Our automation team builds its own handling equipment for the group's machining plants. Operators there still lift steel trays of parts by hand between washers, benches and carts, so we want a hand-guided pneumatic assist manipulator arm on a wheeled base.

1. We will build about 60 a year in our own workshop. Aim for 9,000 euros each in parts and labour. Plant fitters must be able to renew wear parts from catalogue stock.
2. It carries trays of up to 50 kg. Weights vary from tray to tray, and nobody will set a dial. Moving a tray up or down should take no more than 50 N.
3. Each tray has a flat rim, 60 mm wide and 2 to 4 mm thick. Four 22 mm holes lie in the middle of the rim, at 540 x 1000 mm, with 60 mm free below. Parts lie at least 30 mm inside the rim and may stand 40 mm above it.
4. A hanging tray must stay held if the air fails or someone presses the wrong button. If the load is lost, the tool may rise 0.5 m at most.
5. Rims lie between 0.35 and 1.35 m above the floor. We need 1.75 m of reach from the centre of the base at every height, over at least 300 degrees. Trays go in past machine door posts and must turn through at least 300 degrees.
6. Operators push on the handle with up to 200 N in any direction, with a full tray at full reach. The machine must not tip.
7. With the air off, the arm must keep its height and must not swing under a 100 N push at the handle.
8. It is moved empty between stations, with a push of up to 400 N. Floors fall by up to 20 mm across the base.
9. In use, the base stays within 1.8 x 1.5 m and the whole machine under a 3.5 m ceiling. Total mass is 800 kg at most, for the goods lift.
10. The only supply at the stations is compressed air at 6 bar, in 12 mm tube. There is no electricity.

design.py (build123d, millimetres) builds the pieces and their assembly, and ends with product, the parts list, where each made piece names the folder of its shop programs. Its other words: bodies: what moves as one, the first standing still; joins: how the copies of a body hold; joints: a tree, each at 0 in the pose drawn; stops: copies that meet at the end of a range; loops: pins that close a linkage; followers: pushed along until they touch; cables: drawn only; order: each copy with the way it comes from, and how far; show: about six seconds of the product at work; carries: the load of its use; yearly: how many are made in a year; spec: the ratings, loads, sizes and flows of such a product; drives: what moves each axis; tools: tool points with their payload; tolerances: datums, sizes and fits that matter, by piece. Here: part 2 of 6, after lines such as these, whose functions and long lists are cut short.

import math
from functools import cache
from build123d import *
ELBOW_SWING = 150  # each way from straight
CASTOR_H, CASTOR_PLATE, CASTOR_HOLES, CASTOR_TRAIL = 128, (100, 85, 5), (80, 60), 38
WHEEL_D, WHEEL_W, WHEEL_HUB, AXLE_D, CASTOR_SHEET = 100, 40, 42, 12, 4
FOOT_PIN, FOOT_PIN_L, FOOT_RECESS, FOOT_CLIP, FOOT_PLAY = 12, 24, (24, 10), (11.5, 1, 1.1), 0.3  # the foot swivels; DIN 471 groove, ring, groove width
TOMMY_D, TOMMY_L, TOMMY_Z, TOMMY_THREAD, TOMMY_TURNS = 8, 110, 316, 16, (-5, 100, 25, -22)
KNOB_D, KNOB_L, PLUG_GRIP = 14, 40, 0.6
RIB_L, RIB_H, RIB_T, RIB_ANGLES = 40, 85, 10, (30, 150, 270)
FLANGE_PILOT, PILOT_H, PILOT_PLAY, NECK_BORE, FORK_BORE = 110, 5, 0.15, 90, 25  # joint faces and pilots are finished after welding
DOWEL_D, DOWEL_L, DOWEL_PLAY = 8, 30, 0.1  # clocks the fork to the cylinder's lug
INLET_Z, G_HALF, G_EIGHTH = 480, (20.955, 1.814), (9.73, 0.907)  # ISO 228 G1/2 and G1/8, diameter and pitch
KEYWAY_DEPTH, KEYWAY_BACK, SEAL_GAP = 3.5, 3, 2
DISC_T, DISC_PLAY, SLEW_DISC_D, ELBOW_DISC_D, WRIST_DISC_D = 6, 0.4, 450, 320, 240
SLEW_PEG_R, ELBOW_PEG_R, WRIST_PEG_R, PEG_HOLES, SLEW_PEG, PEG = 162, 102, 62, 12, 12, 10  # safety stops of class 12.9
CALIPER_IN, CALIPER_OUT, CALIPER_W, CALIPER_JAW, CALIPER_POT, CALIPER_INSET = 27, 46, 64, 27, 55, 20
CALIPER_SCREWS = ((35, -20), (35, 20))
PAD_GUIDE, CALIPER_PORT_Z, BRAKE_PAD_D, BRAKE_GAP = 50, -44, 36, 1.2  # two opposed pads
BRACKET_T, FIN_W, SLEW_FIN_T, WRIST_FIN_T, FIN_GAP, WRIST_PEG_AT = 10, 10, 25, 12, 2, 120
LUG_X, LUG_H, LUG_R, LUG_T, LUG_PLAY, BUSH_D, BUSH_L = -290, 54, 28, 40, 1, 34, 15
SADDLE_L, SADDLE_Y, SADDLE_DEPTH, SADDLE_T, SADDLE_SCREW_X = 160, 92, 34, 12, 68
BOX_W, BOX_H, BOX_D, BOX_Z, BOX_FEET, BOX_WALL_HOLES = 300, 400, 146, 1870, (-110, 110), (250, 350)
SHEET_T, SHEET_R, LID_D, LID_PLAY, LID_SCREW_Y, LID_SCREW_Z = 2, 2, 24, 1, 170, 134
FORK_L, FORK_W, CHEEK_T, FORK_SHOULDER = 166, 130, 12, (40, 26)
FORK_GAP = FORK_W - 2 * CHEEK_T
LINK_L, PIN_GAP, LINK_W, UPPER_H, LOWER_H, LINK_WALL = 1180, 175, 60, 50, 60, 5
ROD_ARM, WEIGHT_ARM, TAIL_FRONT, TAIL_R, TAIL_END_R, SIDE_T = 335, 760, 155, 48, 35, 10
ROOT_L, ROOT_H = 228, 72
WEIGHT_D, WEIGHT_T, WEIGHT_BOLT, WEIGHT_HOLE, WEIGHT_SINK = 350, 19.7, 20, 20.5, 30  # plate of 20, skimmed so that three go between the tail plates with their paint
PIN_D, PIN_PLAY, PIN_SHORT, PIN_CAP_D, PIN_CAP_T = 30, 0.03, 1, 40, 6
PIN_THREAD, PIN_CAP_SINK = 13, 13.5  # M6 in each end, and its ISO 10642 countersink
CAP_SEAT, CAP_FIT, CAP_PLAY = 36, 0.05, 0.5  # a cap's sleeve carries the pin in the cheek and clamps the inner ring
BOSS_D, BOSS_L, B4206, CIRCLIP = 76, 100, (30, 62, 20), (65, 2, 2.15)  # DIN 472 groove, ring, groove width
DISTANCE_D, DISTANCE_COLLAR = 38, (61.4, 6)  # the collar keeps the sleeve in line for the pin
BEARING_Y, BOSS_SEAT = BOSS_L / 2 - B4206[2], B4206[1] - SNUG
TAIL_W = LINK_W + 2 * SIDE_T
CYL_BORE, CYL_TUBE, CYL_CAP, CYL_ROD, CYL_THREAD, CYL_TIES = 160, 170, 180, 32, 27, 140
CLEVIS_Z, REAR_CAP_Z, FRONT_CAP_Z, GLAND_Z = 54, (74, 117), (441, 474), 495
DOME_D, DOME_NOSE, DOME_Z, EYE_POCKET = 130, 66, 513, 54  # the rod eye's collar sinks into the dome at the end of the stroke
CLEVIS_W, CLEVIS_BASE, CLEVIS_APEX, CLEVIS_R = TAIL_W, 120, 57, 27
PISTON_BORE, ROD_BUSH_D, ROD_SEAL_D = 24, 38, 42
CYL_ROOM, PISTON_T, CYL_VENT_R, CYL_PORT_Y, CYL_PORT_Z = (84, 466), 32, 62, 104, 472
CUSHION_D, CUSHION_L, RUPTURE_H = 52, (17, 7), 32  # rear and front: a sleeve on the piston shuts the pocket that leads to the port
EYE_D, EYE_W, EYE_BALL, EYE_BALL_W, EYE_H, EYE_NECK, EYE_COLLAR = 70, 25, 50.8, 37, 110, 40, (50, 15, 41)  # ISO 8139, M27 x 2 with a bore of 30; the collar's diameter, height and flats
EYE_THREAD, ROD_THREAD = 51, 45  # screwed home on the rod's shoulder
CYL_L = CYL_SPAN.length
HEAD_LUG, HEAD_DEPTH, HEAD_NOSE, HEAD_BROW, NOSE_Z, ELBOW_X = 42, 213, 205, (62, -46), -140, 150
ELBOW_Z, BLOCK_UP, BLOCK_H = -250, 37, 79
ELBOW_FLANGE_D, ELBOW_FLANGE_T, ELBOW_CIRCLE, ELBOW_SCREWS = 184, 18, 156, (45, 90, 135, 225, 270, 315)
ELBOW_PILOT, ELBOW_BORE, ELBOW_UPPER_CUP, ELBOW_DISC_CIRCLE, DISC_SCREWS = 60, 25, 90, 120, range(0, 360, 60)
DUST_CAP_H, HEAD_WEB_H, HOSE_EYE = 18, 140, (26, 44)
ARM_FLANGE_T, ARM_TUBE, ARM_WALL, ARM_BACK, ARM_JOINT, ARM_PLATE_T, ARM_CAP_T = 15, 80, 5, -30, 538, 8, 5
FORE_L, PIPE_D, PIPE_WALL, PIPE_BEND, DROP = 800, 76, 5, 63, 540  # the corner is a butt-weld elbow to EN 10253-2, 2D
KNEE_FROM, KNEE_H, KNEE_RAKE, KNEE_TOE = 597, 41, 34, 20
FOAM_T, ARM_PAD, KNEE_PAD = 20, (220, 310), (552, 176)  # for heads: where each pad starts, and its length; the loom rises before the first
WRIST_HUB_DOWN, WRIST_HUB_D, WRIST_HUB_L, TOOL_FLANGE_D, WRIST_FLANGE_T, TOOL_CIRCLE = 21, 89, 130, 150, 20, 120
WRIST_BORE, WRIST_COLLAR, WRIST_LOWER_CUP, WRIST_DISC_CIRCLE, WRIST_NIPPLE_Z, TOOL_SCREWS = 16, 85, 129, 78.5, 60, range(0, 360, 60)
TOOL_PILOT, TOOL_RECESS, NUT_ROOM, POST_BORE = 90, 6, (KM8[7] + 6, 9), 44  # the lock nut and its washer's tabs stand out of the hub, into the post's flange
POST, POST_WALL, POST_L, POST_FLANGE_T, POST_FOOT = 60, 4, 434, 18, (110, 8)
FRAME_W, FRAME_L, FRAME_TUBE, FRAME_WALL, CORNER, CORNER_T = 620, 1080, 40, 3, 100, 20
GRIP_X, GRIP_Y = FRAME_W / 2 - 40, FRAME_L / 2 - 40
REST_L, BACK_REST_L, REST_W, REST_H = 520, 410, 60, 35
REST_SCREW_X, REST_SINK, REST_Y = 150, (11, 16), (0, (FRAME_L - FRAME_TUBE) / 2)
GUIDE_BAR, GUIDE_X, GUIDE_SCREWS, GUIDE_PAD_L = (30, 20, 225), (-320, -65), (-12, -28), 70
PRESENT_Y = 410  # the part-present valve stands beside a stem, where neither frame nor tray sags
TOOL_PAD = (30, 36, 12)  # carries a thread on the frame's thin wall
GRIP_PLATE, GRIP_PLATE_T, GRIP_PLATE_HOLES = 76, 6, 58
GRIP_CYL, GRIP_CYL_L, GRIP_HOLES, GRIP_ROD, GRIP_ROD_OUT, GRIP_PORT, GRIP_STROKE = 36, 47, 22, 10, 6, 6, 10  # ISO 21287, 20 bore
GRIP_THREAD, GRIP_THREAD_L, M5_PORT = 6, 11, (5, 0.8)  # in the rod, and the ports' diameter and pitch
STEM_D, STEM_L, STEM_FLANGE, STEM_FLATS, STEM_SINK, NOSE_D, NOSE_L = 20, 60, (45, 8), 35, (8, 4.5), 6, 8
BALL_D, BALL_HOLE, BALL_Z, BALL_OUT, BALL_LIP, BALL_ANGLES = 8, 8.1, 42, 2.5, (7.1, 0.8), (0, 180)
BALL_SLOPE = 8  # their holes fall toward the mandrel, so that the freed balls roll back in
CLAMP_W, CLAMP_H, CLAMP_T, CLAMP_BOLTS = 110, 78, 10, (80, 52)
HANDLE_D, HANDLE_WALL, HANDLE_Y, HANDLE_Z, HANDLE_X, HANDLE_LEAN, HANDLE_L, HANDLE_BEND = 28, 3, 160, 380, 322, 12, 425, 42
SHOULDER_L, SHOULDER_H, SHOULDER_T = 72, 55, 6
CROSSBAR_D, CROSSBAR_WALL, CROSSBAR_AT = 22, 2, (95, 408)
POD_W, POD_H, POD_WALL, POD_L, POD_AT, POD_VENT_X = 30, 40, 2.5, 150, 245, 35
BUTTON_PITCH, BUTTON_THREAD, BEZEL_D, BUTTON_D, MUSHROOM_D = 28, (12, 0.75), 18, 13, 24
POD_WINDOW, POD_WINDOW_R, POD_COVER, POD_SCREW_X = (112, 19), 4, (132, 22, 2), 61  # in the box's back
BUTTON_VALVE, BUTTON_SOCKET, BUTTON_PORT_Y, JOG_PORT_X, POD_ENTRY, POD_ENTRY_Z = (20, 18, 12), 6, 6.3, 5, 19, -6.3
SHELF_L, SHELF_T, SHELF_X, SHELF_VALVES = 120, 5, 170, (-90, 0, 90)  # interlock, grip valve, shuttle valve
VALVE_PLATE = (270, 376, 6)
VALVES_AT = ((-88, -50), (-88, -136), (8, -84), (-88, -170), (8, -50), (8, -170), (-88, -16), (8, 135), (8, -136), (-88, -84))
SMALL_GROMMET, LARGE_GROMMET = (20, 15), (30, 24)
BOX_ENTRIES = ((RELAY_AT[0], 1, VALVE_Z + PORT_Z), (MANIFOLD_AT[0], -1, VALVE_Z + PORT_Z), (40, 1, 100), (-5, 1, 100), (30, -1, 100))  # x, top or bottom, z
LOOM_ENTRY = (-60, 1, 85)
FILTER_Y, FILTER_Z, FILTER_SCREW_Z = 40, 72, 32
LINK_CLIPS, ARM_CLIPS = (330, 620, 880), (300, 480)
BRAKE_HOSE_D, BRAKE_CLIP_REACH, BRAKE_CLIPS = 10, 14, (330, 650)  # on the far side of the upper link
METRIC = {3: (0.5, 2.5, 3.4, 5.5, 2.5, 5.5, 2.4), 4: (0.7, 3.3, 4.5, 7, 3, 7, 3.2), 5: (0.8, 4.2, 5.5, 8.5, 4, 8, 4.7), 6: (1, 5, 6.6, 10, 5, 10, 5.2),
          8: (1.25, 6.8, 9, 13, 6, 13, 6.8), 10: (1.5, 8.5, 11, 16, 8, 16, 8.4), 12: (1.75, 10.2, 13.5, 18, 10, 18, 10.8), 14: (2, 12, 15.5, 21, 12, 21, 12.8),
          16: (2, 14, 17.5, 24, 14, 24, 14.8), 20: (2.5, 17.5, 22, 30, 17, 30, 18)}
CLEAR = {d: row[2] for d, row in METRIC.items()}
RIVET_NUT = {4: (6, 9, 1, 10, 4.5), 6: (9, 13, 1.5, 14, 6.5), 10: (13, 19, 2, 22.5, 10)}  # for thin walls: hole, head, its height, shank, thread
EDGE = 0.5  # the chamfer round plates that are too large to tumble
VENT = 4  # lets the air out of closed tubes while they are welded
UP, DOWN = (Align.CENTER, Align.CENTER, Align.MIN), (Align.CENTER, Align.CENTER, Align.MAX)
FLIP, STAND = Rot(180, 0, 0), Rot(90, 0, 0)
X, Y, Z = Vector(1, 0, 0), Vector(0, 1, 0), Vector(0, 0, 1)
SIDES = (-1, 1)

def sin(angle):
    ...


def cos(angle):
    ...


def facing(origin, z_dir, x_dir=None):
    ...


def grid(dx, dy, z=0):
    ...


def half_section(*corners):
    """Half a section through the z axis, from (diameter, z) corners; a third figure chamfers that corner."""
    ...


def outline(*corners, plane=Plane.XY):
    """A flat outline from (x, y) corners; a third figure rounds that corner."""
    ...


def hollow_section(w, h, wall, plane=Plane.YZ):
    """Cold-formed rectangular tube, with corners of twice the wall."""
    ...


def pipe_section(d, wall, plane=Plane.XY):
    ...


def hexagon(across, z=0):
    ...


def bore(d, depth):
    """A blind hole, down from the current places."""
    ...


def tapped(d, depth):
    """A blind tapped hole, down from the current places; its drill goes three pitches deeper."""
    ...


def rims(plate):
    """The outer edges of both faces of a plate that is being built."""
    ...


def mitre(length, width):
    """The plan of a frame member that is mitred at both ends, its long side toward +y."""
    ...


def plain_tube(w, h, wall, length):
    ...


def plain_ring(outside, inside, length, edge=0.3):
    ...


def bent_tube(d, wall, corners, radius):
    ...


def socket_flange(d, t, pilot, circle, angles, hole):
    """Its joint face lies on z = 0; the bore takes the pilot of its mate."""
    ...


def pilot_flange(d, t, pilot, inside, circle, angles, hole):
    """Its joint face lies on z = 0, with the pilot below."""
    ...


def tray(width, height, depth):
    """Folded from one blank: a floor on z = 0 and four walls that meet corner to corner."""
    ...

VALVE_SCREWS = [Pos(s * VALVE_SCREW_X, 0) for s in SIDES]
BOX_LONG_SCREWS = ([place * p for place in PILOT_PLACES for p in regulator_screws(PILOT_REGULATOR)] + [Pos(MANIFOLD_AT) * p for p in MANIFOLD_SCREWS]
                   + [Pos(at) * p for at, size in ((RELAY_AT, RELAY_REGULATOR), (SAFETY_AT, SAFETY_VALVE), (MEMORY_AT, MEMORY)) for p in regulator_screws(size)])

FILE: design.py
BOX_SHORT_SCREWS = [Pos(at) * p for at in VALVES_AT for p in VALVE_SCREWS]
BOX_FIXINGS = [Pos(s * SADDLE_SCREW_X, y) for y in BOX_FEET for s in SIDES]
LID_SCREWS = [facing((i * BOX_W / 2, j * LID_SCREW_Y, LID_SCREW_Z), X * i) for i in SIDES for j in SIDES]
FILTER_SCREWS = [facing((BOX_W / 2, FILTER_Y + 12, FILTER_Z + s * FILTER_SCREW_Z), X) for s in SIDES]
LID_Z = BOX_D + SHEET_R + SHEET_T


def box_entry(x, side, z):
    return facing((x, side * BOX_H / 2, z), Y * side)


def make_control_box():
    with BuildPart() as box:
        add(tray(BOX_W, BOX_H, BOX_D))
        with Locations(*BOX_FIXINGS):
            Hole(CLEAR[6] / 2, 2 * SHEET_T)
        with GridLocations(*BOX_WALL_HOLES, 2, 2):  # for hanging it on a wall; the valve plate closes them
            Hole(CLEAR[8] / 2, 2 * SHEET_T)
        with Locations(*LID_SCREWS, *FILTER_SCREWS):
            bore(RIVET_NUT[4][0], 2 * SHEET_T)
        with Locations(*[box_entry(*entry) for entry in BOX_ENTRIES]):
            bore(SMALL_GROMMET[0], 2 * SHEET_T)
        with Locations(box_entry(*LOOM_ENTRY)):
            bore(LARGE_GROMMET[0], 2 * SHEET_T)
    return box.part


def make_valve_plate():
    with BuildPart() as plate:
        with BuildSketch():
            RectangleRounded(*VALVE_PLATE[:2], 6)
        extrude(amount=VALVE_PLATE[2])
        chamfer(rims(plate), EDGE)
        with Locations(*BOX_FIXINGS):
            Hole(CLEAR[6] / 2)
        with Locations(*BOX_LONG_SCREWS, *BOX_SHORT_SCREWS):
            Hole(4 / 2)  # M4
    return plate.part


LID_W, LID_H = (size + 2 * (SHEET_T + LID_PLAY) for size in (BOX_W, BOX_H))


def make_box_lid():
    with BuildPart() as lid:
        add(tray(LID_W, LID_H, LID_D))
        with Locations(*[facing((0, s * LID_SCREW_Y, LID_Z - LID_SCREW_Z), X) for s in SIDES]):
            Hole(CLEAR[5] / 2)
    return lid.part


# ---------------------------------------------------------------- parallelogram and head
def link_tube(height, horn, screws):
    with BuildPart() as tube:
        extrude(hollow_section(LINK_W, height, LINK_WALL, Plane.YZ.offset(horn)), amount=LINK_L - 2 * horn)
        with Locations(*[facing((x, 0, 0), Y) for x in (0, LINK_L)]):
            Hole(BOSS_D / 2)  # coped to the bosses
        with Locations(facing((LINK_L / 2, 0, -height / 2), -Z)):
            bore(VENT, 2 * LINK_WALL)
        for x in screws:
            with Locations(facing((x, LINK_W / 2, CLIP_Z), Y)):
                bore(5, 2 * LINK_WALL)  # M5 for a hose clip
    return tube.part


UPPER_HORN, LOWER_HORN, CLIP_Z = 30, 25, -8


def make_upper_link():
    return link_tube(UPPER_H, UPPER_HORN, BRAKE_CLIPS)


def make_lower_link():
    return link_tube(LOWER_H, LOWER_HORN, LINK_CLIPS)


def make_link_boss():
    half, seat, (groove, _, wide) = BOSS_L / 2, BOSS_SEAT, CIRCLIP
    with BuildPart() as boss:
        revolve(half_section((seat, -half, 1), (BOSS_D, -half, 1), (BOSS_D, half, 1), (seat, half, 1),
                             (seat, BEARING_Y), (groove, BEARING_Y), (groove, BEARING_Y - wide), (seat, BEARING_Y - wide),
                             (seat, wide - BEARING_Y), (groove, wide - BEARING_Y), (groove, -BEARING_Y), (seat, -BEARING_Y)), axis=Axis.Z)
    return boss.part


def make_tail_plate():
    with BuildPart() as plate:
        with BuildSketch():
            Circle(TAIL_R)
            with Locations((-WEIGHT_ARM, 0), (TAIL_FRONT, 0)):
                Circle(TAIL_END_R)
            for x in (-WEIGHT_ARM, TAIL_FRONT):  # the flanks lie tangent to both rounds
                lean = (TAIL_R - TAIL_END_R) / x
                rise = math.sqrt(1 - lean ** 2)
                Polygon((TAIL_R * lean, -TAIL_R * rise), (x + TAIL_END_R * lean, -TAIL_END_R * rise), (x + TAIL_END_R * lean, TAIL_END_R * rise), (TAIL_R * lean, TAIL_R * rise), align=None)
        extrude(amount=SIDE_T)
        chamfer(rims(plate), EDGE)
        Hole(BOSS_D / 2 + 0.2)
        with Locations((-ROD_ARM, 0)):
            Hole(CAP_SEAT / 2)
        with Locations((-WEIGHT_ARM, 0)):
            Hole(CLEAR[WEIGHT_BOLT] / 2)
    return plate.part


def make_root_plate():
    with BuildPart() as plate:
        extrude(outline((20, -ROOT_H / 2), (ROOT_L, -ROOT_H / 2, 5), (ROOT_L, ROOT_H / 2, 5), (20, ROOT_H / 2)), amount=SIDE_T)
        Hole(BOSS_D / 2)
    return plate.part


def make_counterweight():
    with BuildPart() as disc:
        Cylinder(WEIGHT_D / 2, WEIGHT_T, align=UP)
        chamfer(rims(disc), EDGE)
        with Locations(FLIP):
            CounterSinkHole(WEIGHT_HOLE / 2, WEIGHT_SINK / 2, counter_sink_angle=90)
    return disc.part


def pin(span):
    half, d = (span - PIN_SHORT) / 2, PIN_D - PIN_PLAY
    with BuildPart() as part:
        revolve(half_section((0, -half), (d, -half, 1), (d, half, 1), (0, half)), axis=Axis.Z)
        with Locations(Pos(0, 0, half), Pos(0, 0, -half) * FLIP):
            tapped(6, PIN_THREAD)
    return part.part


def make_link_pin():
    return pin(FORK_W)


def make_rod_pin():
    return pin(TAIL_W)


def pin_cap(*sleeve):
    with BuildPart() as cap:
        revolve(half_section((CLEAR[6], 0), *sleeve, (PIN_CAP_D, 0), (PIN_CAP_D, PIN_CAP_T, 2), (PIN_CAP_SINK, PIN_CAP_T), (CLEAR[6], PIN_CAP_T - (PIN_CAP_SINK - CLEAR[6]) / 2)), axis=Axis.Z)
    return cap.part


def sleeve_cap(span, inner):
    """For an inner ring, or a pair of them, of that width between cheeks of that span."""
    d, length = CAP_SEAT - CAP_FIT, (span - inner) / 2 + CAP_PLAY
    return pin_cap((PIN_D, 0), (PIN_D, -length, 0.5), (d, -length, 0.5), (d, 0))


def make_pin_cap():
    return pin_cap()


def make_pivot_cap():
    return sleeve_cap(FORK_W, BOSS_L)


def make_eye_cap():
    return sleeve_cap(TAIL_W, EYE_BALL_W)


def make_distance_sleeve():
    inside, (collar, wide) = PIN_D + 0.6, DISTANCE_COLLAR
    with BuildPart() as sleeve:
        revolve(half_section((inside, -BEARING_Y, 1), (DISTANCE_D, -BEARING_Y, 0.3), (DISTANCE_D, -wide / 2), (collar, -wide / 2, 0.5), (collar, wide / 2, 0.5), (DISTANCE_D, wide / 2),
                             (DISTANCE_D, BEARING_Y, 0.3), (inside, BEARING_Y, 1)), axis=Axis.Z)
    return sleeve.part


def make_head_cheek():
    with BuildPart() as cheek:
        with BuildSketch():
            Circle(HEAD_LUG)
            add(outline((-HEAD_LUG, 0), (-HEAD_LUG, -HEAD_DEPTH, 36), (HEAD_NOSE, -HEAD_DEPTH, 3), (HEAD_NOSE, NOSE_Z, 6), (*HEAD_BROW, 40),
                        (HEAD_LUG * cos(20), HEAD_LUG * sin(20))))
        extrude(amount=CHEEK_T)
        with Locations((0, 0), (0, -PIN_GAP)):
            Hole(CAP_SEAT / 2)
    return cheek.part


ELBOW_STOP = (ELBOW_X + ELBOW_PEG_R * cos(ELBOW_SWING), ELBOW_PEG_R * sin(ELBOW_SWING) - METRIC[PEG][3] / 2)


def make_head_web():
    half, stop, reach = FORK_GAP / 2, ELBOW_STOP[1], BLOCK_UP - ELBOW_FLANGE_T - DISC_T - FIN_GAP
    with BuildPart() as web:  # its tongue meets the stop peg
        extrude(outline((-half, 0), (-stop, 0), (-stop, -reach), (stop, -reach), (stop, 0), (half, 0), (half, HEAD_WEB_H), (-half, HEAD_WEB_H)), amount=CHEEK_T)
    return web.part


def make_hose_eye():
    w, h = HOSE_EYE
    with BuildPart() as eye:
        extrude(outline((-w / 2, 0), (w / 2, 0), (w / 2, h + 25, 8), (-w / 2, h + 25, 8)), amount=6)
        with Locations((0, h + 1)):
            Hole(8)
    return eye.part


# ---------------------------------------------------------------- forearm
def make_forearm_flange():
    return socket_flange(ELBOW_FLANGE_D, ARM_FLANGE_T, ELBOW_PILOT, ELBOW_CIRCLE, ELBOW_SCREWS, CLEAR[10])


def make_forearm_tube():
    half = ARM_TUBE / 2
    with BuildPart() as tube:
        extrude(hollow_section(ARM_TUBE, ARM_TUBE, ARM_WALL, Plane.YZ.offset(ARM_BACK - half)), amount=ARM_JOINT - ARM_BACK + half)
        split(bisect_by=Plane((ARM_BACK, 0, 0), z_dir=X + Z))
        with Locations(*[facing((x, half, CLIP_Z), Y) for x in ARM_CLIPS]):
            bore(5, 2 * ARM_WALL)  # M5 for hose clips
    return tube.part


def make_forearm_cap():
    with BuildPart() as cap:
        with BuildSketch():
            RectangleRounded(110, ARM_TUBE - 2, 10)
        extrude(amount=ARM_CAP_T)
    return cap.part


def make_forearm_plate():
    with BuildPart() as plate:
        with BuildSketch():
            RectangleRounded(ARM_TUBE, ARM_TUBE, 2 * ARM_WALL)
            Circle(20, mode=Mode.SUBTRACT)  # vent
        extrude(amount=ARM_PLATE_T)
    return plate.part


def make_knee_tube():
    start = ARM_JOINT + ARM_PLATE_T
    with BuildPart() as tube:
        extrude(pipe_section(PIPE_D, PIPE_WALL, Plane.YZ.offset(start)), amount=FORE_L - PIPE_BEND - start)
    return tube.part


def make_pipe_elbow():
    """Its two axes meet in the origin; it comes in along x and leaves downward."""
    with BuildPart() as elbow:
        revolve(pipe_section(PIPE_D, PIPE_WALL, Plane.YZ.offset(-PIPE_BEND)), axis=Axis((-PIPE_BEND, 0, -PIPE_BEND), Y), revolution_arc=90)
        chamfer([end.outer_wire().edge() for end in elbow.faces().filter_by(GeomType.PLANE)], 1.5)
    return elbow.part


def make_drop_tube():
    with BuildPart() as tube:
        extrude(pipe_section(PIPE_D, PIPE_WALL), amount=DROP - PIPE_BEND)
    return tube.part


def make_knee_gusset():
    top, inner = -PIPE_D / 2, FORE_L - PIPE_D / 2
    with BuildPart() as gusset:
        extrude(outline((KNEE_FROM, top), (KNEE_FROM + KNEE_RAKE, top - KNEE_H, 5), (inner - KNEE_TOE, top - KNEE_H, 15), (inner - 5, top - KNEE_H - KNEE_TOE),
                        (inner, top - KNEE_H - KNEE_TOE), (inner, top, PIPE_BEND - PIPE_D / 2)), amount=RIB_T)
    return gusset.part


# ---------------------------------------------------------------- tool
def make_post_flange():
    with BuildPart() as flange:
        add(pilot_flange(TOOL_FLANGE_D, POST_FLANGE_T, TOOL_PILOT - PILOT_PLAY, POST_BORE, TOOL_CIRCLE, TOOL_SCREWS, CLEAR[10]))
        with Locations((0, 0, NUT_ROOM[1])):
            bore(NUT_ROOM[0], NUT_ROOM[1] + PILOT_H)
    return flange.part


def make_post():
    return plain_tube(POST, POST, POST_WALL, POST_L)


def make_post_foot():
    with BuildPart() as foot:
        with BuildSketch():
            RectangleRounded(POST_FOOT[0], POST_FOOT[0], 20)
        extrude(amount=POST_FOOT[1])
    return foot.part


def frame_member(length, mitred=False, under=(), d=RIVET_NUT[6][0]):
    """under: where its lower wall has holes of that diameter."""
    with BuildPart() as member:
        add(plain_tube(FRAME_TUBE, FRAME_TUBE, FRAME_WALL, length))
        if mitred:
            extrude(mitre(length, FRAME_TUBE), amount=FRAME_TUBE, both=True, mode=Mode.INTERSECT)
        with Locations(facing((70, 0, -FRAME_TUBE / 2), -Z)):
            bore(VENT, 2 * FRAME_WALL)
        for x in under:
            with Locations(facing((x, 0, -FRAME_TUBE / 2), -Z)):
                bore(d, 2 * FRAME_WALL)
    return member.part


CROSS_L, SPINE_L = FRAME_W - 2 * FRAME_TUBE, (FRAME_L - 3 * FRAME_TUBE) / 2


def make_frame_side():
    return frame_member(FRAME_L, True, (0, PRESENT_Y), 16)  # room for the plunger valves' threads


def make_frame_front():
    return frame_member(FRAME_W, True)


def make_frame_back():
    return frame_member(FRAME_W, True, (-REST_SCREW_X, REST_SCREW_X))


def make_frame_cross():
    return frame_member(CROSS_L, False, (-REST_SCREW_X, REST_SCREW_X))


def make_frame_spine():
    return frame_member(SPINE_L)


CORNER_OFF = GRIP_X - (FRAME_W - CORNER) / 2


def make_corner_pad():
    with BuildPart() as pad:
        with BuildSketch():
            RectangleRounded(CORNER, CORNER, 4)
        extrude(amount=CORNER_T)
        with Locations(*[Pos(CORNER_OFF, CORNER_OFF) * p * FLIP for p in grid(GRIP_PLATE_HOLES, GRIP_PLATE_HOLES)]):
            tapped(6, 12)
    return pad.part


def make_gripper_plate():
    with BuildPart() as plate:
        with BuildSketch():
            RectangleRounded(GRIP_PLATE, GRIP_PLATE, 4)
        extrude(amount=GRIP_PLATE_T)
        with Locations(*grid(GRIP_PLATE_HOLES, GRIP_PLATE_HOLES)):
            Hole(CLEAR[6] / 2)
        with Locations(*grid(GRIP_HOLES, GRIP_HOLES)):
            Hole(4 / 2)  # M4
    return plate.part


def tool_pad(length, thread, *places):
    with BuildPart() as pad:
        with BuildSketch():
            RectangleRounded(length, TOOL_PAD[1], 3)
        extrude(amount=TOOL_PAD[2])
        with Locations(*places):
            Hole(thread / 2)
    return pad.part


def make_sensor_pad():
    return tool_pad(TOOL_PAD[0], 12, (0, 0))  # M12 x 1


GUIDE_OFF = (GUIDE_PAD_L - GUIDE_BAR[0]) / 2


def make_guide_pad():
    return tool_pad(GUIDE_PAD_L, 6, *[(GUIDE_OFF, z + FRAME_TUBE / 2) for z in GUIDE_SCREWS])  # M6


def rest_bar(length):
    with BuildPart() as bar:  # keeps the frame off what lies high in the tray
        Box(length, REST_W, REST_H, align=UP)
        chamfer(rims(bar), EDGE)
        with Locations(*[Pos(s * REST_SCREW_X, 0) * FLIP for s in SIDES]):
            CounterBoreHole(CLEAR[6] / 2, REST_SINK[0] / 2, REST_SINK[1])
    return bar.part


def make_rest_bar():
    return rest_bar(REST_L)


def make_back_rest_bar():
    return rest_bar(BACK_REST_L)


def make_guide_bar():
    with BuildPart() as bar:
        Box(*GUIDE_BAR, align=UP)
        split(bisect_by=Plane((0, 0, GUIDE_BAR[2] - GUIDE_BAR[1] / 2), z_dir=Z - Y), keep=Keep.BOTTOM)
        with Locations(*[facing((0, 0, FRAME_TUBE + z), Y) for z in GUIDE_SCREWS]):
            Hole(CLEAR[6] / 2)
    return bar.part


STEM_BORE, STEM_BORE_L = GRIP_ROD + 0.2, 55
BALL_R = (STEM_D - BALL_D) / 2
BALL_WAYS = [Rot(0, 0, a) * facing((BALL_R, 0, BALL_Z), (cos(BALL_SLOPE), 0, -sin(BALL_SLOPE))) for a in BALL_ANGLES]


def ball_hole(staked):
    """Outward along z, about the ball at rest; the upper edge of its mouth is staked over, once the ball is in."""
    lip, deep = BALL_LIP
    skin = (BALL_D + lip * sin(BALL_SLOPE)) / 2 / cos(BALL_SLOPE)
    mouth = [(BALL_HOLE, skin - deep), (lip, skin), (lip, BALL_D)] if staked else [(BALL_HOLE, BALL_D)]
    with BuildPart() as hole:
        revolve(half_section((0, -BALL_R), (BALL_HOLE, -BALL_R), *mouth, (0, BALL_D)), axis=Axis.Z)
    return hole.part


def turned_stem():
    flange, t = STEM_FLANGE
    with BuildPart() as stem:
        revolve(half_section((STEM_BORE, 0, 0.5), (flange, 0, 0.5), (flange, t, 0.5), (STEM_D, t), (STEM_D, STEM_L - NOSE_L), (NOSE_D, STEM_L), (0, STEM_L),
                             (0, STEM_BORE_L), (STEM_BORE, STEM_BORE_L)), axis=Axis.Z)
    return stem.part


def make_gripper_stem(staked=True):
    t, hole = STEM_FLANGE[1], ball_hole(staked)
    with BuildPart() as stem:
        add(turned_stem())
        Box(STEM_FLATS, STEM_FLATS, STEM_L, align=UP, mode=Mode.INTERSECT)
        with Locations(*grid(GRIP_HOLES, GRIP_HOLES, t)):
            bore(CLEAR[4], t)
            bore(*STEM_SINK)
        with Locations(*BALL_WAYS):
            add(hole, mode=Mode.SUBTRACT)
    return stem.part


MANDREL_STUD, MANDREL_RELIEF, MANDREL_SLOPE, MANDREL_GUIDE_L = 9, (4.6, 2), 30, 20
MANDREL_TIP, MANDREL_LAND = 2 * BALL_R - BALL_D, 2 * (BALL_R + BALL_OUT) - BALL_D
MANDREL_CONE, MANDREL_L = BALL_Z - GRIP_ROD_OUT - 1.5, BALL_Z - GRIP_ROD_OUT + 2.5
MANDREL_LAND_L = MANDREL_CONE - (MANDREL_LAND - MANDREL_TIP) / 2 / math.tan(math.radians(MANDREL_SLOPE))


def make_gripper_mandrel():
    root, relief = MANDREL_RELIEF
    # An M6 stud, a shank that the stem guides, a straight land on which the balls can't push it back, the cone that spreads them, and a tip on which they rest
    with BuildPart() as mandrel:
        revolve(half_section((0, -MANDREL_STUD), (GRIP_THREAD, -MANDREL_STUD, 0.6), (GRIP_THREAD, -relief), (root, -relief), (root, 0), (GRIP_ROD, 0, 0.3), (GRIP_ROD, MANDREL_GUIDE_L, 0.5),
                             (MANDREL_LAND, MANDREL_GUIDE_L), (MANDREL_LAND, MANDREL_LAND_L), (MANDREL_TIP, MANDREL_CONE), (MANDREL_TIP, MANDREL_L, 0.5), (0, MANDREL_L)), axis=Axis.Z)
        with Locations(facing((0, 0, 3.5), X)):
            Hole(3 / 2)  # for a pin to tighten it
    return mandrel.part


def clamp_half(hole):
    with BuildPart() as plate:
        with BuildSketch():
            RectangleRounded(CLAMP_W, CLAMP_H, 5)
        extrude(amount=CLAMP_T)
        with Locations(*grid(*CLAMP_BOLTS)):
            Hole(hole / 2)
    return plate.part


def make_clamp_plate():
    return clamp_half(CLEAR[8])


def make_handle_yoke():
    return clamp_half(8)  # M8


HANDLE_SIDE = ((POST / 2 + CLAMP_T + HANDLE_D / 2, 0), (HANDLE_X, 0), (HANDLE_X + HANDLE_L * sin(HANDLE_LEAN), -HANDLE_L * cos(HANDLE_LEAN)))  # yoke, shoulder, foot
HANDLE_PATH = [(x, s * HANDLE_Y, z) for s in SIDES for x, z in HANDLE_SIDE[::s]]


def make_handle_tube():
    return bent_tube(HANDLE_D, HANDLE_WALL, HANDLE_PATH, HANDLE_BEND)


def make_handle_gusset():
    """In the shoulder of the handle, from the corner of its inner flanks."""
    x, y, toe = SHOULDER_H * sin(HANDLE_LEAN), -SHOULDER_H * cos(HANDLE_LEAN), 5
    with BuildPart() as gusset:
        extrude(outline((-SHOULDER_L, 0), (-SHOULDER_L, -toe), (x - toe, y), (x, y), (0, 0, HANDLE_BEND - HANDLE_D / 2)), amount=SHOULDER_T)
    return gusset.part


CROSSBAR_L = 2 * HANDLE_Y - 19


def make_handle_crossbar():
    with BuildPart() as bar:
        extrude(pipe_section(CROSSBAR_D, CROSSBAR_WALL, Plane.YZ), amount=CROSSBAR_L / 2, both=True)
        with GridLocations(2 * HANDLE_Y, 0, 2, 1):
            Hole(HANDLE_D / 2)  # coped to the tubes
        with Locations(facing((0, 0, -CROSSBAR_D / 2), -Z)):
            bore(VENT, CROSSBAR_D / 2)
    return bar.part


BUTTON_X = [(k - 1.5) * BUTTON_PITCH for k in range(4)]
POD_BUTTONS = [Pos(x, 0) for x in BUTTON_X]
POD_SCREWS = [Pos(s * POD_SCREW_X, 0) for s in SIDES]
POD_BACK = Pos(0, 0, -POD_H / 2) * FLIP


def make_button_box():
    with BuildPart() as box:
        add(plain_tube(POD_W, POD_H, POD_WALL, POD_L))
        with Locations(*[Pos(0, 0, POD_H / 2) * p for p in POD_BUTTONS]):
            bore(BUTTON_THREAD[0] + 0.5, 2 * POD_WALL)
        with Locations(*[facing((s * POD_VENT_X, POD_W / 2, 0), Y) for s in SIDES]):
            bore(7, 2 * POD_WALL)  # the valves exhaust here
        with BuildSketch(Plane.XY.offset(-POD_H / 2)):
            RectangleRounded(*POD_WINDOW, POD_WINDOW_R)
        extrude(amount=POD_WALL, mode=Mode.SUBTRACT)
        with Locations(*[POD_BACK * p for p in POD_SCREWS]):
            bore(3, POD_WALL)  # M3
    return box.part


def make_box_cover():
    with BuildPart() as cover:
        with BuildSketch():
            RectangleRounded(*POD_COVER[:2], 4)
        extrude(amount=POD_COVER[2])
        with Locations(*POD_SCREWS):
            Hole(CLEAR[3] / 2)
    return cover.part


SHELF_VALVE_SCREWS = [Pos(0, y) * p for y in SHELF_VALVES for p in VALVE_SCREWS]


def make_valve_shelf():
    with BuildPart() as shelf:
        with BuildSketch():
            RectangleRounded(SHELF_L, 2 * HANDLE_Y + HANDLE_D, 6)
        extrude(amount=SHELF_T)
        chamfer(rims(shelf), EDGE)
        with Locations(*SHELF_VALVE_SCREWS):
            Hole(4 / 2)  # M4
    return shelf.part


# ---------------------------------------------------------------- bought: fasteners, bearings and seals
@cache
def make_cap_screw(d, length):
    head, key = METRIC[d][3:5]
    with BuildPart() as screw:
        revolve(half_section((0, -length), (d, -length, 0.5), (d, 0), (head, 0), (head, d, d / 10), (0, d)), axis=Axis.Z)
        extrude(hexagon(key, d), amount=-0.55 * d, mode=Mode.SUBTRACT)
    return screw.part


def make_countersunk_screw():
    with BuildPart() as screw:
        revolve(half_section((0, -16), (6, -16, 0.6), (6, -3.72), (13.44, 0), (0, 0)), axis=Axis.Z)
        extrude(hexagon(4), amount=-2.6, mode=Mode.SUBTRACT)
    return screw.part


def chamfered_hexagon(across, height):
    with BuildPart() as head:
        extrude(hexagon(across), amount=height)
        revolve(half_section((0, 0), (across, 0), (1.2 * across, 0.07 * across), (1.2 * across, height - 0.07 * across), (across, height), (0, height)), axis=Axis.Z, mode=Mode.INTERSECT)
    return head.part


@cache
def make_nut(d):
    with BuildPart() as nut:
        add(chamfered_hexagon(*METRIC[d][5:]))
        Hole(d / 2)
    return nut.part


def make_nylon_nut(d):
    """With a nylon insert, ISO 7040."""
    across, height = METRIC[d][5:]
    with BuildPart() as nut:
        add(chamfered_hexagon(across, height))
        revolve(half_section((0, height - 1), (0.94 * across, height - 1), (0.94 * across, height + 0.3 * d, 0.07 * across), (0, height + 0.3 * d)), axis=Axis.Z)
        Hole(d / 2)
    return nut.part

def make_hexagon_bolt(d, length, head):
    with BuildPart() as bolt:
        add(chamfered_hexagon(METRIC[d][5], head))
        revolve(half_section((0, -length), (d, -length, 0.6), (d, 0), (0, 0)), axis=Axis.Z)
    return bolt.part


def make_dowel():
    with BuildPart() as dowel:
        revolve(half_section((0, 0), (DOWEL_D, 0, 0.8), (DOWEL_D, DOWEL_L, 0.8), (0, DOWEL_L)), axis=Axis.Z)
    return dowel.part


def make_lock_ball():
    with BuildPart() as ball:
        Sphere(BALL_D / 2)
    return ball.part


def make_rivet_nut(d):
    """Its head lies on z = 0."""
    hole, head, high, shank, thread = RIVET_NUT[d]
    neck = (hole + d) / 2 - 0.3
    with BuildPart() as nut:  # once set, its neck is folded to a collar behind the wall
        revolve(half_section((d, -shank), (hole, -shank, 0.4), (hole, 0), (head, 0), (head, high), (neck, high), (neck, thread - shank), (d, thread - shank)), axis=Axis.Z)
    return nut.part


def roller_geometry(size):
    """Roller diameter, its lean from the axis, its own half taper, and how low the apex of all cones lies."""
    inside, outside, width, _ = size
    roller, lean = 0.23 * (outside - inside), 12.5
    far = (inside + outside) / 4 / sin(lean)
    return roller, lean, math.degrees(math.asin(roller / 2 / far)), 0.47 * width - far * cos(lean)


@cache
def make_bearing_cup(size):
    """Its back lies on z = 0."""
    _, lean, half, apex = roller_geometry(size)
    race = lambda z: 2 * (z - apex) * math.tan(math.radians(lean + half)) + 0.08
    with BuildPart() as cup:
        revolve(half_section((race(0), 0), (size[1], 0, 1), (size[1], size[3]), (race(size[3]), size[3])), axis=Axis.Z)
    return cup.part


@cache
def make_bearing_cone(size):
    """The inner ring, and the room that its rollers and cage sweep; its back lies on z = the bearing's width."""
    inside, _, width, _ = size
    roller, lean, half, apex = roller_geometry(size)
    race = lambda z, side: 2 * (z - apex) * math.tan(math.radians(lean + side * half))
    low, high = 0.13 * width, 0.81 * width
    small_rib, large_rib = race(low, -1) + 0.3 * roller, race(high, -1) + 0.7 * roller
    with BuildPart() as cone:
        revolve(half_section((inside, 0), (small_rib, 0), (small_rib, low), *[(race(z, 1), z) for z in (low, 0.72 * width)], (large_rib, high), (large_rib, width), (inside, width, 1)), axis=Axis.Z)
    return cone.part


@cache
def make_lip_seal(size):
    """Its air side lies on z = 0."""
    d, outside, w = size
    with BuildPart() as seal:
        revolve(half_section((d + 0.44 * w, 0), (outside, 0, 0.5), (outside, w, 0.5), (outside - 4, w), (outside - 4, 0.28 * w), (d + 0.6 * w, 0.28 * w),
                             (d + 0.7 * w, 0.9 * w), (d + 0.46 * w, 0.95 * w), (d, 0.72 * w), (d + 0.4 * w, 0.28 * w)), axis=Axis.Z)
    return seal.part


@cache
def make_lock_nut(size):
    d, _, outside, width, _, tab = size[:6]
    with BuildPart() as nut:
        revolve(half_section((d, 0), (outside, 0, 2), (outside, width, 0.5), (d, width)), axis=Axis.Z)
        with PolarLocations(outside / 2, 4):
            Box(6, tab + 0.5, 3 * width, mode=Mode.SUBTRACT)
    return nut.part


@cache
def make_tab_washer(size):
    d, _, outside, _, t, tab, rim, tips = size
    with BuildPart() as washer:
        with BuildSketch():
            Circle(rim / 2)
            for angle in range(0, 360, 30):
                Rectangle((outside if angle == 180 else tips) / 2, tab - 1, rotation=angle, align=(Align.MIN, Align.CENTER))
            Circle(d / 2 + 0.1, mode=Mode.SUBTRACT)
            with Locations((d / 2, 0)):
                Rectangle(2 * KEYWAY_DEPTH - 1, tab - 0.3)
        extrude(amount=t)
        with Locations((1 - outside / 2, 0, 0)):  # the tab that is bent into the nut
            Box(2, tab - 1, t + 5, align=UP)
    return washer.part


def make_ball_bearing_inner():
    return plain_ring(40.3, B4206[0], B4206[2], 0.5)


def make_ball_bearing_outer():
    _, outside, w = B4206
    with BuildPart() as outer:  # with its balls and both seals
        revolve(half_section((40.4, 0.6), (52, 0.6), (52, 0), (outside, 0, 0.7), (outside, w, 0.7), (52, w), (52, w - 0.6), (40.4, w - 0.6)), axis=Axis.Z)
    return outer.part


def make_circlip():
    groove, t, _ = CIRCLIP
    with BuildPart() as clip:
        with BuildSketch():
            Circle(groove / 2)
            with Locations((0, -1)):
                Circle(groove / 2 - 4.4, mode=Mode.SUBTRACT)
            with Locations((-6.5, 4.5 - groove / 2), (6.5, 4.5 - groove / 2)):
                Circle(3)
                Circle(1.25, mode=Mode.SUBTRACT)
            Rectangle(7.5, groove, align=(Align.CENTER, Align.MAX), mode=Mode.SUBTRACT)
        extrude(amount=t)
    return clip.part


def make_lug_bush():
    return plain_ring(BUSH_D + 0.06, PIN_D + 0.03, BUSH_L, 0.5)


def make_grease_nipple():
    with BuildPart() as nipple:
        extrude(hexagon(7), amount=3)
        revolve(half_section((0, -5.5), (6, -5.5, 0.6), (6, 3), (4.9, 4.4), (4.9, 5.8), (6.5, 6.8), (6.5, 7.9), (3.2, 10.5), (0, 10.5)), axis=Axis.Z)
    return nipple.part


# ---------------------------------------------------------------- bought: castors, knobs and plugs
AXLE_Z, CROWN_Z = WHEEL_D / 2 - CASTOR_H, -CASTOR_PLATE[2] - 10


def castor_top():
    with BuildPart() as plate:
        with BuildSketch():
            RectangleRounded(*CASTOR_PLATE[:2], 7)
        extrude(amount=-CASTOR_PLATE[2])
        with Locations(*grid(*CASTOR_HOLES)):
            Hole(CLEAR[8] / 2)
    return plate.part


def castor_legs(top, trail):
    """A crown with two legs, and the axle bolt between them."""
    half = WHEEL_HUB / 2 + CASTOR_SHEET
    with BuildPart() as fork:
        extrude(outline((-30, top), (-trail - 16, AXLE_Z - 15, 12), (-trail + 12, AXLE_Z - 15, 12), (30, top - 12), (30, top), plane=Plane.XZ), amount=half, both=True)
        with Locations((0, 0, top - CASTOR_SHEET)):
            Box(2 * WHEEL_D, WHEEL_HUB, CASTOR_H, align=DOWN, mode=Mode.SUBTRACT)
        with Locations(facing((-trail, 0, AXLE_Z), Y)):
            Cylinder(AXLE_D / 2, 2 * half)
        with Locations(*[facing((-trail, s * half, AXLE_Z), Y * s) for s in SIDES]):
            add(chamfered_hexagon(METRIC[AXLE_D][5], 7.5))
    return fork.part


def make_swivel_castor_plate():
    with BuildPart() as plate:
        add(castor_top())
        revolve(half_section((0, -CASTOR_PLATE[2]), (50, -CASTOR_PLATE[2]), (58, CROWN_Z + 5.2), (12, CROWN_Z + 5.2), (12, CROWN_Z - CASTOR_SHEET - 0.2),
                             (18, CROWN_Z - CASTOR_SHEET - 0.2), (14, CROWN_Z - 7), (0, CROWN_Z - 7)), axis=Axis.Z)  # upper ball race and king pin
    return plate.part


def make_swivel_castor_fork():
    with BuildPart() as fork:
        add(castor_legs(CROWN_Z, CASTOR_TRAIL))
        revolve(half_section((0, CROWN_Z), (64, CROWN_Z), (59, CROWN_Z + 5), (0, CROWN_Z + 5)), axis=Axis.Z)  # lower ball race
        with Locations((0, 0, CROWN_Z)):
            Hole(6.1, 6)
        extrude(outline((-28, CROWN_Z), (-82, CROWN_Z - 17), (-112, CROWN_Z - 41), (-110, CROWN_Z - 44), (-80, CROWN_Z - 20), (-28, CROWN_Z - 3), plane=Plane.XZ),
                amount=WHEEL_HUB / 2 - 4, both=True)  # brake pedal
    return fork.part


def make_fixed_castor_bracket():
    with BuildPart() as bracket:
        add(castor_top())
        add(castor_legs(-0.5, 0))
    return bracket.part


def make_castor_wheel():
    half, hub = WHEEL_W / 2, WHEEL_HUB / 2 - 0.2
    with BuildPart() as wheel:
        revolve(half_section((AXLE_D + 0.2, -hub), (22, -hub), (22, -7), (66, -7), (72, -half), (WHEEL_D, -half), (WHEEL_D, half), (72, half), (66, 7), (22, 7),
                             (22, hub), (AXLE_D + 0.2, hub)), axis=Axis.Z)
        fillet(wheel.edges().filter_by(GeomType.CIRCLE).sort_by(SortBy.RADIUS)[-2:], 5)
    return wheel.part


def make_foot_circlip():
    groove, t, _ = FOOT_CLIP
    with BuildPart() as clip:
        with BuildSketch():
            with Locations((0, 0.4)):
                Circle(groove / 2 + 1.4)
            with Locations((-3.4, -6.4), (3.4, -6.4)):
                Circle(1.8)
                Circle(0.85, mode=Mode.SUBTRACT)
            Circle(groove / 2, mode=Mode.SUBTRACT)
            Rectangle(3.3, groove, align=(Align.CENTER, Align.MAX), mode=Mode.SUBTRACT)
        extrude(amount=t)
    return clip.part


def make_tommy_knob():
    with BuildPart() as knob:
        revolve(half_section((0, 0), (KNOB_D - 3, 0), (KNOB_D, KNOB_L, 3), (0, KNOB_L)), axis=Axis.Z)
        with Locations(FLIP):
            bore(TOMMY_D, TOMMY_THREAD - 2)
    return knob.part


def make_tube_plug(d, wall):
    inside = d - 2 * wall + PLUG_GRIP
    with BuildPart() as plug:
        revolve(half_section((inside - 5, -14), (inside, -14, 1), (inside, 0), (d, 0), (d, 5, 2), (0, 5), (0, 1), (inside - 5, 1)), axis=Axis.Z)
    return plug.part


def make_box_plug():
    w, h = (size - 2 * POD_WALL + PLUG_GRIP for size in (POD_W, POD_H))
    with BuildPart() as plug:
        with BuildSketch():
            RectangleRounded(POD_W - 1, POD_H - 1, 2 * POD_WALL)
        extrude(amount=4)
        with BuildSketch():
            RectangleRounded(w, h, POD_WALL)
            RectangleRounded(w - 3, h - 3, 1, mode=Mode.SUBTRACT)
        extrude(amount=-8)
        with Locations((0, POD_ENTRY_Z)):
            Hole(POD_ENTRY / 2)  # for the loom, or the exhaust
    return plug.part


def foam_profile(span, *corners):
    """It runs along the forearm."""
    start, length = span
    with BuildPart() as pad:
        extrude(outline(*corners, plane=Plane.YZ.offset(start)), amount=length)
    return pad.part


def make_forearm_pad():
    half, out, lip = ARM_TUBE / 2, ARM_TUBE / 2 + FOAM_T, CLIP_Z - 10  # the lip ends below the hose clips
    return foam_profile(ARM_PAD, (-out, -out, 15), (out, -out, 15), (out, lip), (half, lip), (half, -half), (-half, -half), (-half, half), (-out, half))


def make_knee_pad():
    """Its slot grips the gusset; on the side without the loom it reaches up to the pipe's middle."""
    half, out, flank, edge = RIB_T / 2, RIB_T / 2 + FOAM_T, PIPE_D / 2 + FOAM_T, -PIPE_D / 2 - KNEE_H
    low, high = edge - FOAM_T, edge + FOAM_T
    with BuildPart() as pad:
        add(foam_profile(KNEE_PAD, (-flank, 0), (-flank, -out, 20), (-out, low, 12), (out, low, 12), (out, high), (half, high), (half, edge), (-half, edge), (-half, 0)))
        with Locations(facing((sum(KNEE_PAD), 0, 0), X)):
            bore(PIPE_D, KNEE_PAD[1])
    return pad.part


# ---------------------------------------------------------------- bought: lift cylinder
CYL_TIE_PLACES = grid(CYL_TIES, CYL_TIES)
PISTON_Z = CYL_ROOM[1] - PISTON_T
CYL_VENT, CYL_PORT = Pos(CYL_VENT_R, 0, CLEVIS_Z) * FLIP, facing((0, CYL_PORT_Y, CYL_PORT_Z), Y, -Z)


def cylinder_cap(span, *bosses):
    with BuildPart() as cap:
        with BuildSketch(Plane.XY.offset(span[0])):
            RectangleRounded(CYL_CAP, CYL_CAP, 18)
        extrude(amount=span[1] - span[0])
        chamfer(cap.edges().filter_by(Plane.XY), 2)
        for boss in bosses:
            add(boss)
        with Locations((0, 0, CYL_ROOM[0])):
            Cylinder(CYL_TUBE / 2, CYL_ROOM[1] - CYL_ROOM[0], align=UP, mode=Mode.SUBTRACT)
        with Locations(*[p * Pos(0, 0, span[1]) for p in CYL_TIE_PLACES]):
            bore(16, span[1] - span[0])
    return cap.part


def make_cylinder_rear_cap():
    with BuildPart() as cap:
        add(cylinder_cap(REAR_CAP_Z))
        with BuildSketch(Plane.XY.offset(CLEVIS_Z)):
            RectangleRounded(CYL_CAP - 10, CYL_CAP - 10, 14)
        extrude(amount=REAR_CAP_Z[0] - CLEVIS_Z)
        for side in SIDES:  # the clevis
            extrude(outline((-CLEVIS_BASE / 2, CLEVIS_Z), (0, -CLEVIS_APEX, CLEVIS_R), (CLEVIS_BASE / 2, CLEVIS_Z), plane=Plane.XZ.offset(side * CLEVIS_W / 2)),
                    amount=(CLEVIS_W - LUG_T) / 2 - LUG_PLAY, dir=Y * side)
        with Locations(facing((0, 0, 0), Y)):
            Hole(PIN_D / 2)
        with Locations(*[p * Pos(0, 0, REAR_CAP_Z[0]) for p in CYL_TIE_PLACES]):
            bore(16, REAR_CAP_Z[0] - CLEVIS_Z)
        with Locations((0, 0, CYL_ROOM[0])):
            bore(CUSHION_D, CUSHION_L[0] + 3)
        with Locations(CYL_VENT):
            bore(G_HALF[0], 20)
            bore(2, CYL_ROOM[0] - CLEVIS_Z)  # the cushion's throttle
        with Locations(facing((CYL_VENT_R, 0, CLEVIS_Z + 17), X)):
            bore(12, CYL_VENT_R)
    return cap.part


def cylinder_port_boss():
    with BuildPart() as boss:
        with Locations(CYL_PORT):
            Cylinder(15, CYL_PORT_Y - CUSHION_D / 2, align=DOWN)
    return boss.part


def make_cylinder_front_cap():
    top, blank = FRONT_CAP_Z[1], cylinder_cap(FRONT_CAP_Z, cylinder_port_boss())
    with BuildPart() as cap:
        add(blank)
        revolve(half_section((0, top), (DOME_D, top), (DOME_NOSE, DOME_Z - 8), (DOME_NOSE, DOME_Z, 1.5), (0, DOME_Z)), axis=Axis.Z)
        for angle in range(45, 360, 90):  # ribs from the gland to the tie rods
            extrude(outline((0, top), (82, top), (82, top + 3), (30, DOME_Z - 2), (0, DOME_Z - 2), plane=Plane.XZ.rotated((0, 0, angle))), amount=6, both=True)
        revolve(half_section((0, CYL_ROOM[1]), (CUSHION_D, CYL_ROOM[1]), (CUSHION_D, top), (ROD_BUSH_D, top), (ROD_BUSH_D, GLAND_Z - 9), (ROD_SEAL_D, GLAND_Z - 9), (ROD_SEAL_D, GLAND_Z - 2),
                             (CYL_ROD + 1, GLAND_Z - 2), (CYL_ROD + 1, GLAND_Z), (EYE_POCKET, GLAND_Z), (EYE_POCKET, DOME_Z), (0, DOME_Z)), axis=Axis.Z, mode=Mode.SUBTRACT)  # cushion, bush and seal seats
        with Locations(CYL_PORT):
            bore(G_HALF[0], 14)
            bore(9, CYL_PORT_Y - CUSHION_D / 2 + 2)
        with Locations((0, CYL_VENT_R, CYL_PORT_Z)):
            bore(2, CYL_PORT_Z - CYL_ROOM[1])  # the cushion's throttle
    return cap.part


def make_cylinder_barrel():
    with BuildPart() as barrel:
        extrude(pipe_section(CYL_TUBE, (CYL_TUBE - CYL_BORE) / 2, Plane.XY.offset(CYL_ROOM[0])), amount=CYL_ROOM[1] - CYL_ROOM[0])
    return barrel.part


def make_cylinder_tie_rod():
    with BuildPart() as tie:
        revolve(half_section((0, CLEVIS_Z), (16, CLEVIS_Z), (16, FRONT_CAP_Z[1] + 24, 1), (0, FRONT_CAP_Z[1] + 24)), axis=Axis.Z)
        with Locations((0, 0, FRONT_CAP_Z[1])):
            add(chamfered_hexagon(24, 14))
    return tie.part


def make_cylinder_rod():
    shoulder, end = CYL_L - EYE_H, CYL_L - EYE_H + ROD_THREAD
    with BuildPart() as rod:
        revolve(half_section((0, PISTON_Z - 17), (PISTON_BORE, PISTON_Z - 17, 1), (PISTON_BORE, CYL_ROOM[1]), (CYL_ROD, CYL_ROOM[1]), (CYL_ROD, shoulder, 1), (CYL_THREAD, shoulder),
                             (CYL_THREAD, end, 1.5), (0, end)), axis=Axis.Z)
        with Locations((0, 0, PISTON_Z - 14)):
            add(chamfered_hexagon(36, 14))
    return rod.part


PISTON_GROOVES = ((2, 9, 148), (11, 21, 155), (23, 30, 148))  # seal, guide ring, seal: from, to, root diameter


def make_cylinder_piston():
    sleeve, (rear, front) = CUSHION_D - 0.2, CUSHION_L
    with BuildPart() as piston:  # with its cushion sleeves and the static seal's groove
        revolve(half_section((PISTON_BORE, 0), (46, 0), (46, -rear), (sleeve, -rear, 1), (sleeve, 0), (CYL_BORE - 1, 0), (CYL_BORE - 1, PISTON_T), (sleeve, PISTON_T), (sleeve, PISTON_T + front, 0.5),
                             (CYL_ROD, PISTON_T + front), (CYL_ROD, PISTON_T), (PISTON_BORE, PISTON_T), (PISTON_BORE, 18), (PISTON_BORE + 5, 18), (PISTON_BORE + 5, 15), (PISTON_BORE, 15)), axis=Axis.Z)
        for low, high, root in PISTON_GROOVES:
            extrude(pipe_section(CYL_BORE, (CYL_BORE - root) / 2, Plane.XY.offset(low)), amount=high - low, mode=Mode.SUBTRACT)
    return piston.part


def make_piston_seal():
    low, high, root = PISTON_GROOVES[0]
    with BuildPart() as seal:
        revolve(half_section((root, 0), (CYL_BORE - 2, 0), (CYL_BORE, high - low - 1), (CYL_BORE - 3, high - low), ((root + CYL_BORE) / 2, 3), (root + 3, high - low), (root, high - low)), axis=Axis.Z)
    return seal.part


def make_piston_guide():
    low, high, root = PISTON_GROOVES[1]
    return plain_ring(CYL_BORE - 0.1, root, high - low)


def make_piston_o_ring():
    with BuildPart() as seal:
        Torus(PISTON_BORE / 2 + 1.25, 1.25)
    return seal.part


def make_rod_bush():
    return plain_ring(ROD_BUSH_D, CYL_ROD + 0.08, GLAND_Z - 9 - FRONT_CAP_Z[1])


def make_rod_seal():
    with BuildPart() as seal:
        revolve(half_section((CYL_ROD, 0), (CYL_ROD + 3, 0), (CYL_ROD + 5, 3.5), (ROD_SEAL_D - 3, 0), (ROD_SEAL_D, 0), (ROD_SEAL_D, 7), (CYL_ROD + 1, 7)), axis=Axis.Z)
    return seal.part


def make_rod_eye():
    with BuildPart() as eye:
        with Locations(STAND):
            Cylinder(EYE_D / 2, EYE_W)
        fillet(eye.edges().filter_by(GeomType.CIRCLE), EYE_W * 0.15)
        with Locations((0, 0, -EYE_H)):
            Cylinder(EYE_NECK / 2, EYE_H - EYE_BALL / 4 - EYE_D / 4, align=UP)
        with BuildSketch(Plane.XY.offset(-EYE_H)):
            Circle(EYE_COLLAR[0] / 2)
            Rectangle(EYE_COLLAR[0], EYE_COLLAR[2], mode=Mode.INTERSECT)
        extrude(amount=EYE_COLLAR[1])
        with Locations(Pos(0, 0, -EYE_H) * FLIP):
            bore(CYL_THREAD, EYE_THREAD)
        with Locations(*[Pos(0, s * EYE_W / 2, 0) * STAND for s in SIDES]):
            Cylinder(EYE_BALL * 0.35 + EYE_D * 0.15, EYE_W * 0.1, mode=Mode.SUBTRACT)  # the race lies a little below the eye's faces
        Sphere(EYE_BALL / 2 + 0.03, mode=Mode.SUBTRACT)
    return eye.part


def make_rod_eye_ball():
    with BuildPart() as ball:
        Sphere(EYE_BALL / 2)
        Box(EYE_BALL, EYE_BALL_W, EYE_BALL, mode=Mode.INTERSECT)
        with Locations(STAND):
            Hole(PIN_D / 2)
    return ball.part


# ---------------------------------------------------------------- bought: brakes, grippers, valves and fittings
CALIPER_HOLES = [Pos(x, y, z) * side for z, side in ((CALIPER_JAW, Location()), (-CALIPER_POT, FLIP)) for x, y in CALIPER_SCREWS]
CALIPER_PORT = facing((CALIPER_OUT, 0, CALIPER_PORT_Z), X)
GRIP_PORTS = [facing((0, -GRIP_CYL / 2, z), -Y) for z in (GRIP_PORT, GRIP_CYL_L - GRIP_PORT)]


def make_caliper_body():
    """The pads' middle is the origin, in the disc's mid plane; +x points outward, +z to the thinner jaw."""
    with BuildPart() as body:  # the thicker jaw holds the spring cylinder and its wedge
        with BuildSketch(Plane.XY.offset(-CALIPER_POT)):
            with Locations(((CALIPER_OUT - CALIPER_IN) / 2, 0)):
                RectangleRounded(CALIPER_OUT + CALIPER_IN, CALIPER_W, 5)
        extrude(amount=CALIPER_POT + CALIPER_JAW)
        with Locations((CALIPER_INSET + 4, 0, 0)):
            Box(2 * CALIPER_W, 2 * CALIPER_W, 16, align=(Align.MAX, Align.CENTER, Align.CENTER), mode=Mode.SUBTRACT)
        Cylinder(PAD_GUIDE / 2, 2 * (CALIPER_JAW - 4), mode=Mode.SUBTRACT)
        with Locations(*CALIPER_HOLES):
            bore(8, 14)
        with Locations(CALIPER_PORT):
            bore(G_EIGHTH[0], 8)
    return body.part


def make_caliper_piston():
    face = -DISC_T / 2 - BRAKE_GAP
    with BuildPart() as piston:  # with its lining
        revolve(half_section((0, -21), (PAD_GUIDE - 0.1, -21, 1), (PAD_GUIDE - 0.1, -10, 1), (BRAKE_PAD_D, -10), (BRAKE_PAD_D, face), (0, face)), axis=Axis.Z)
    return piston.part
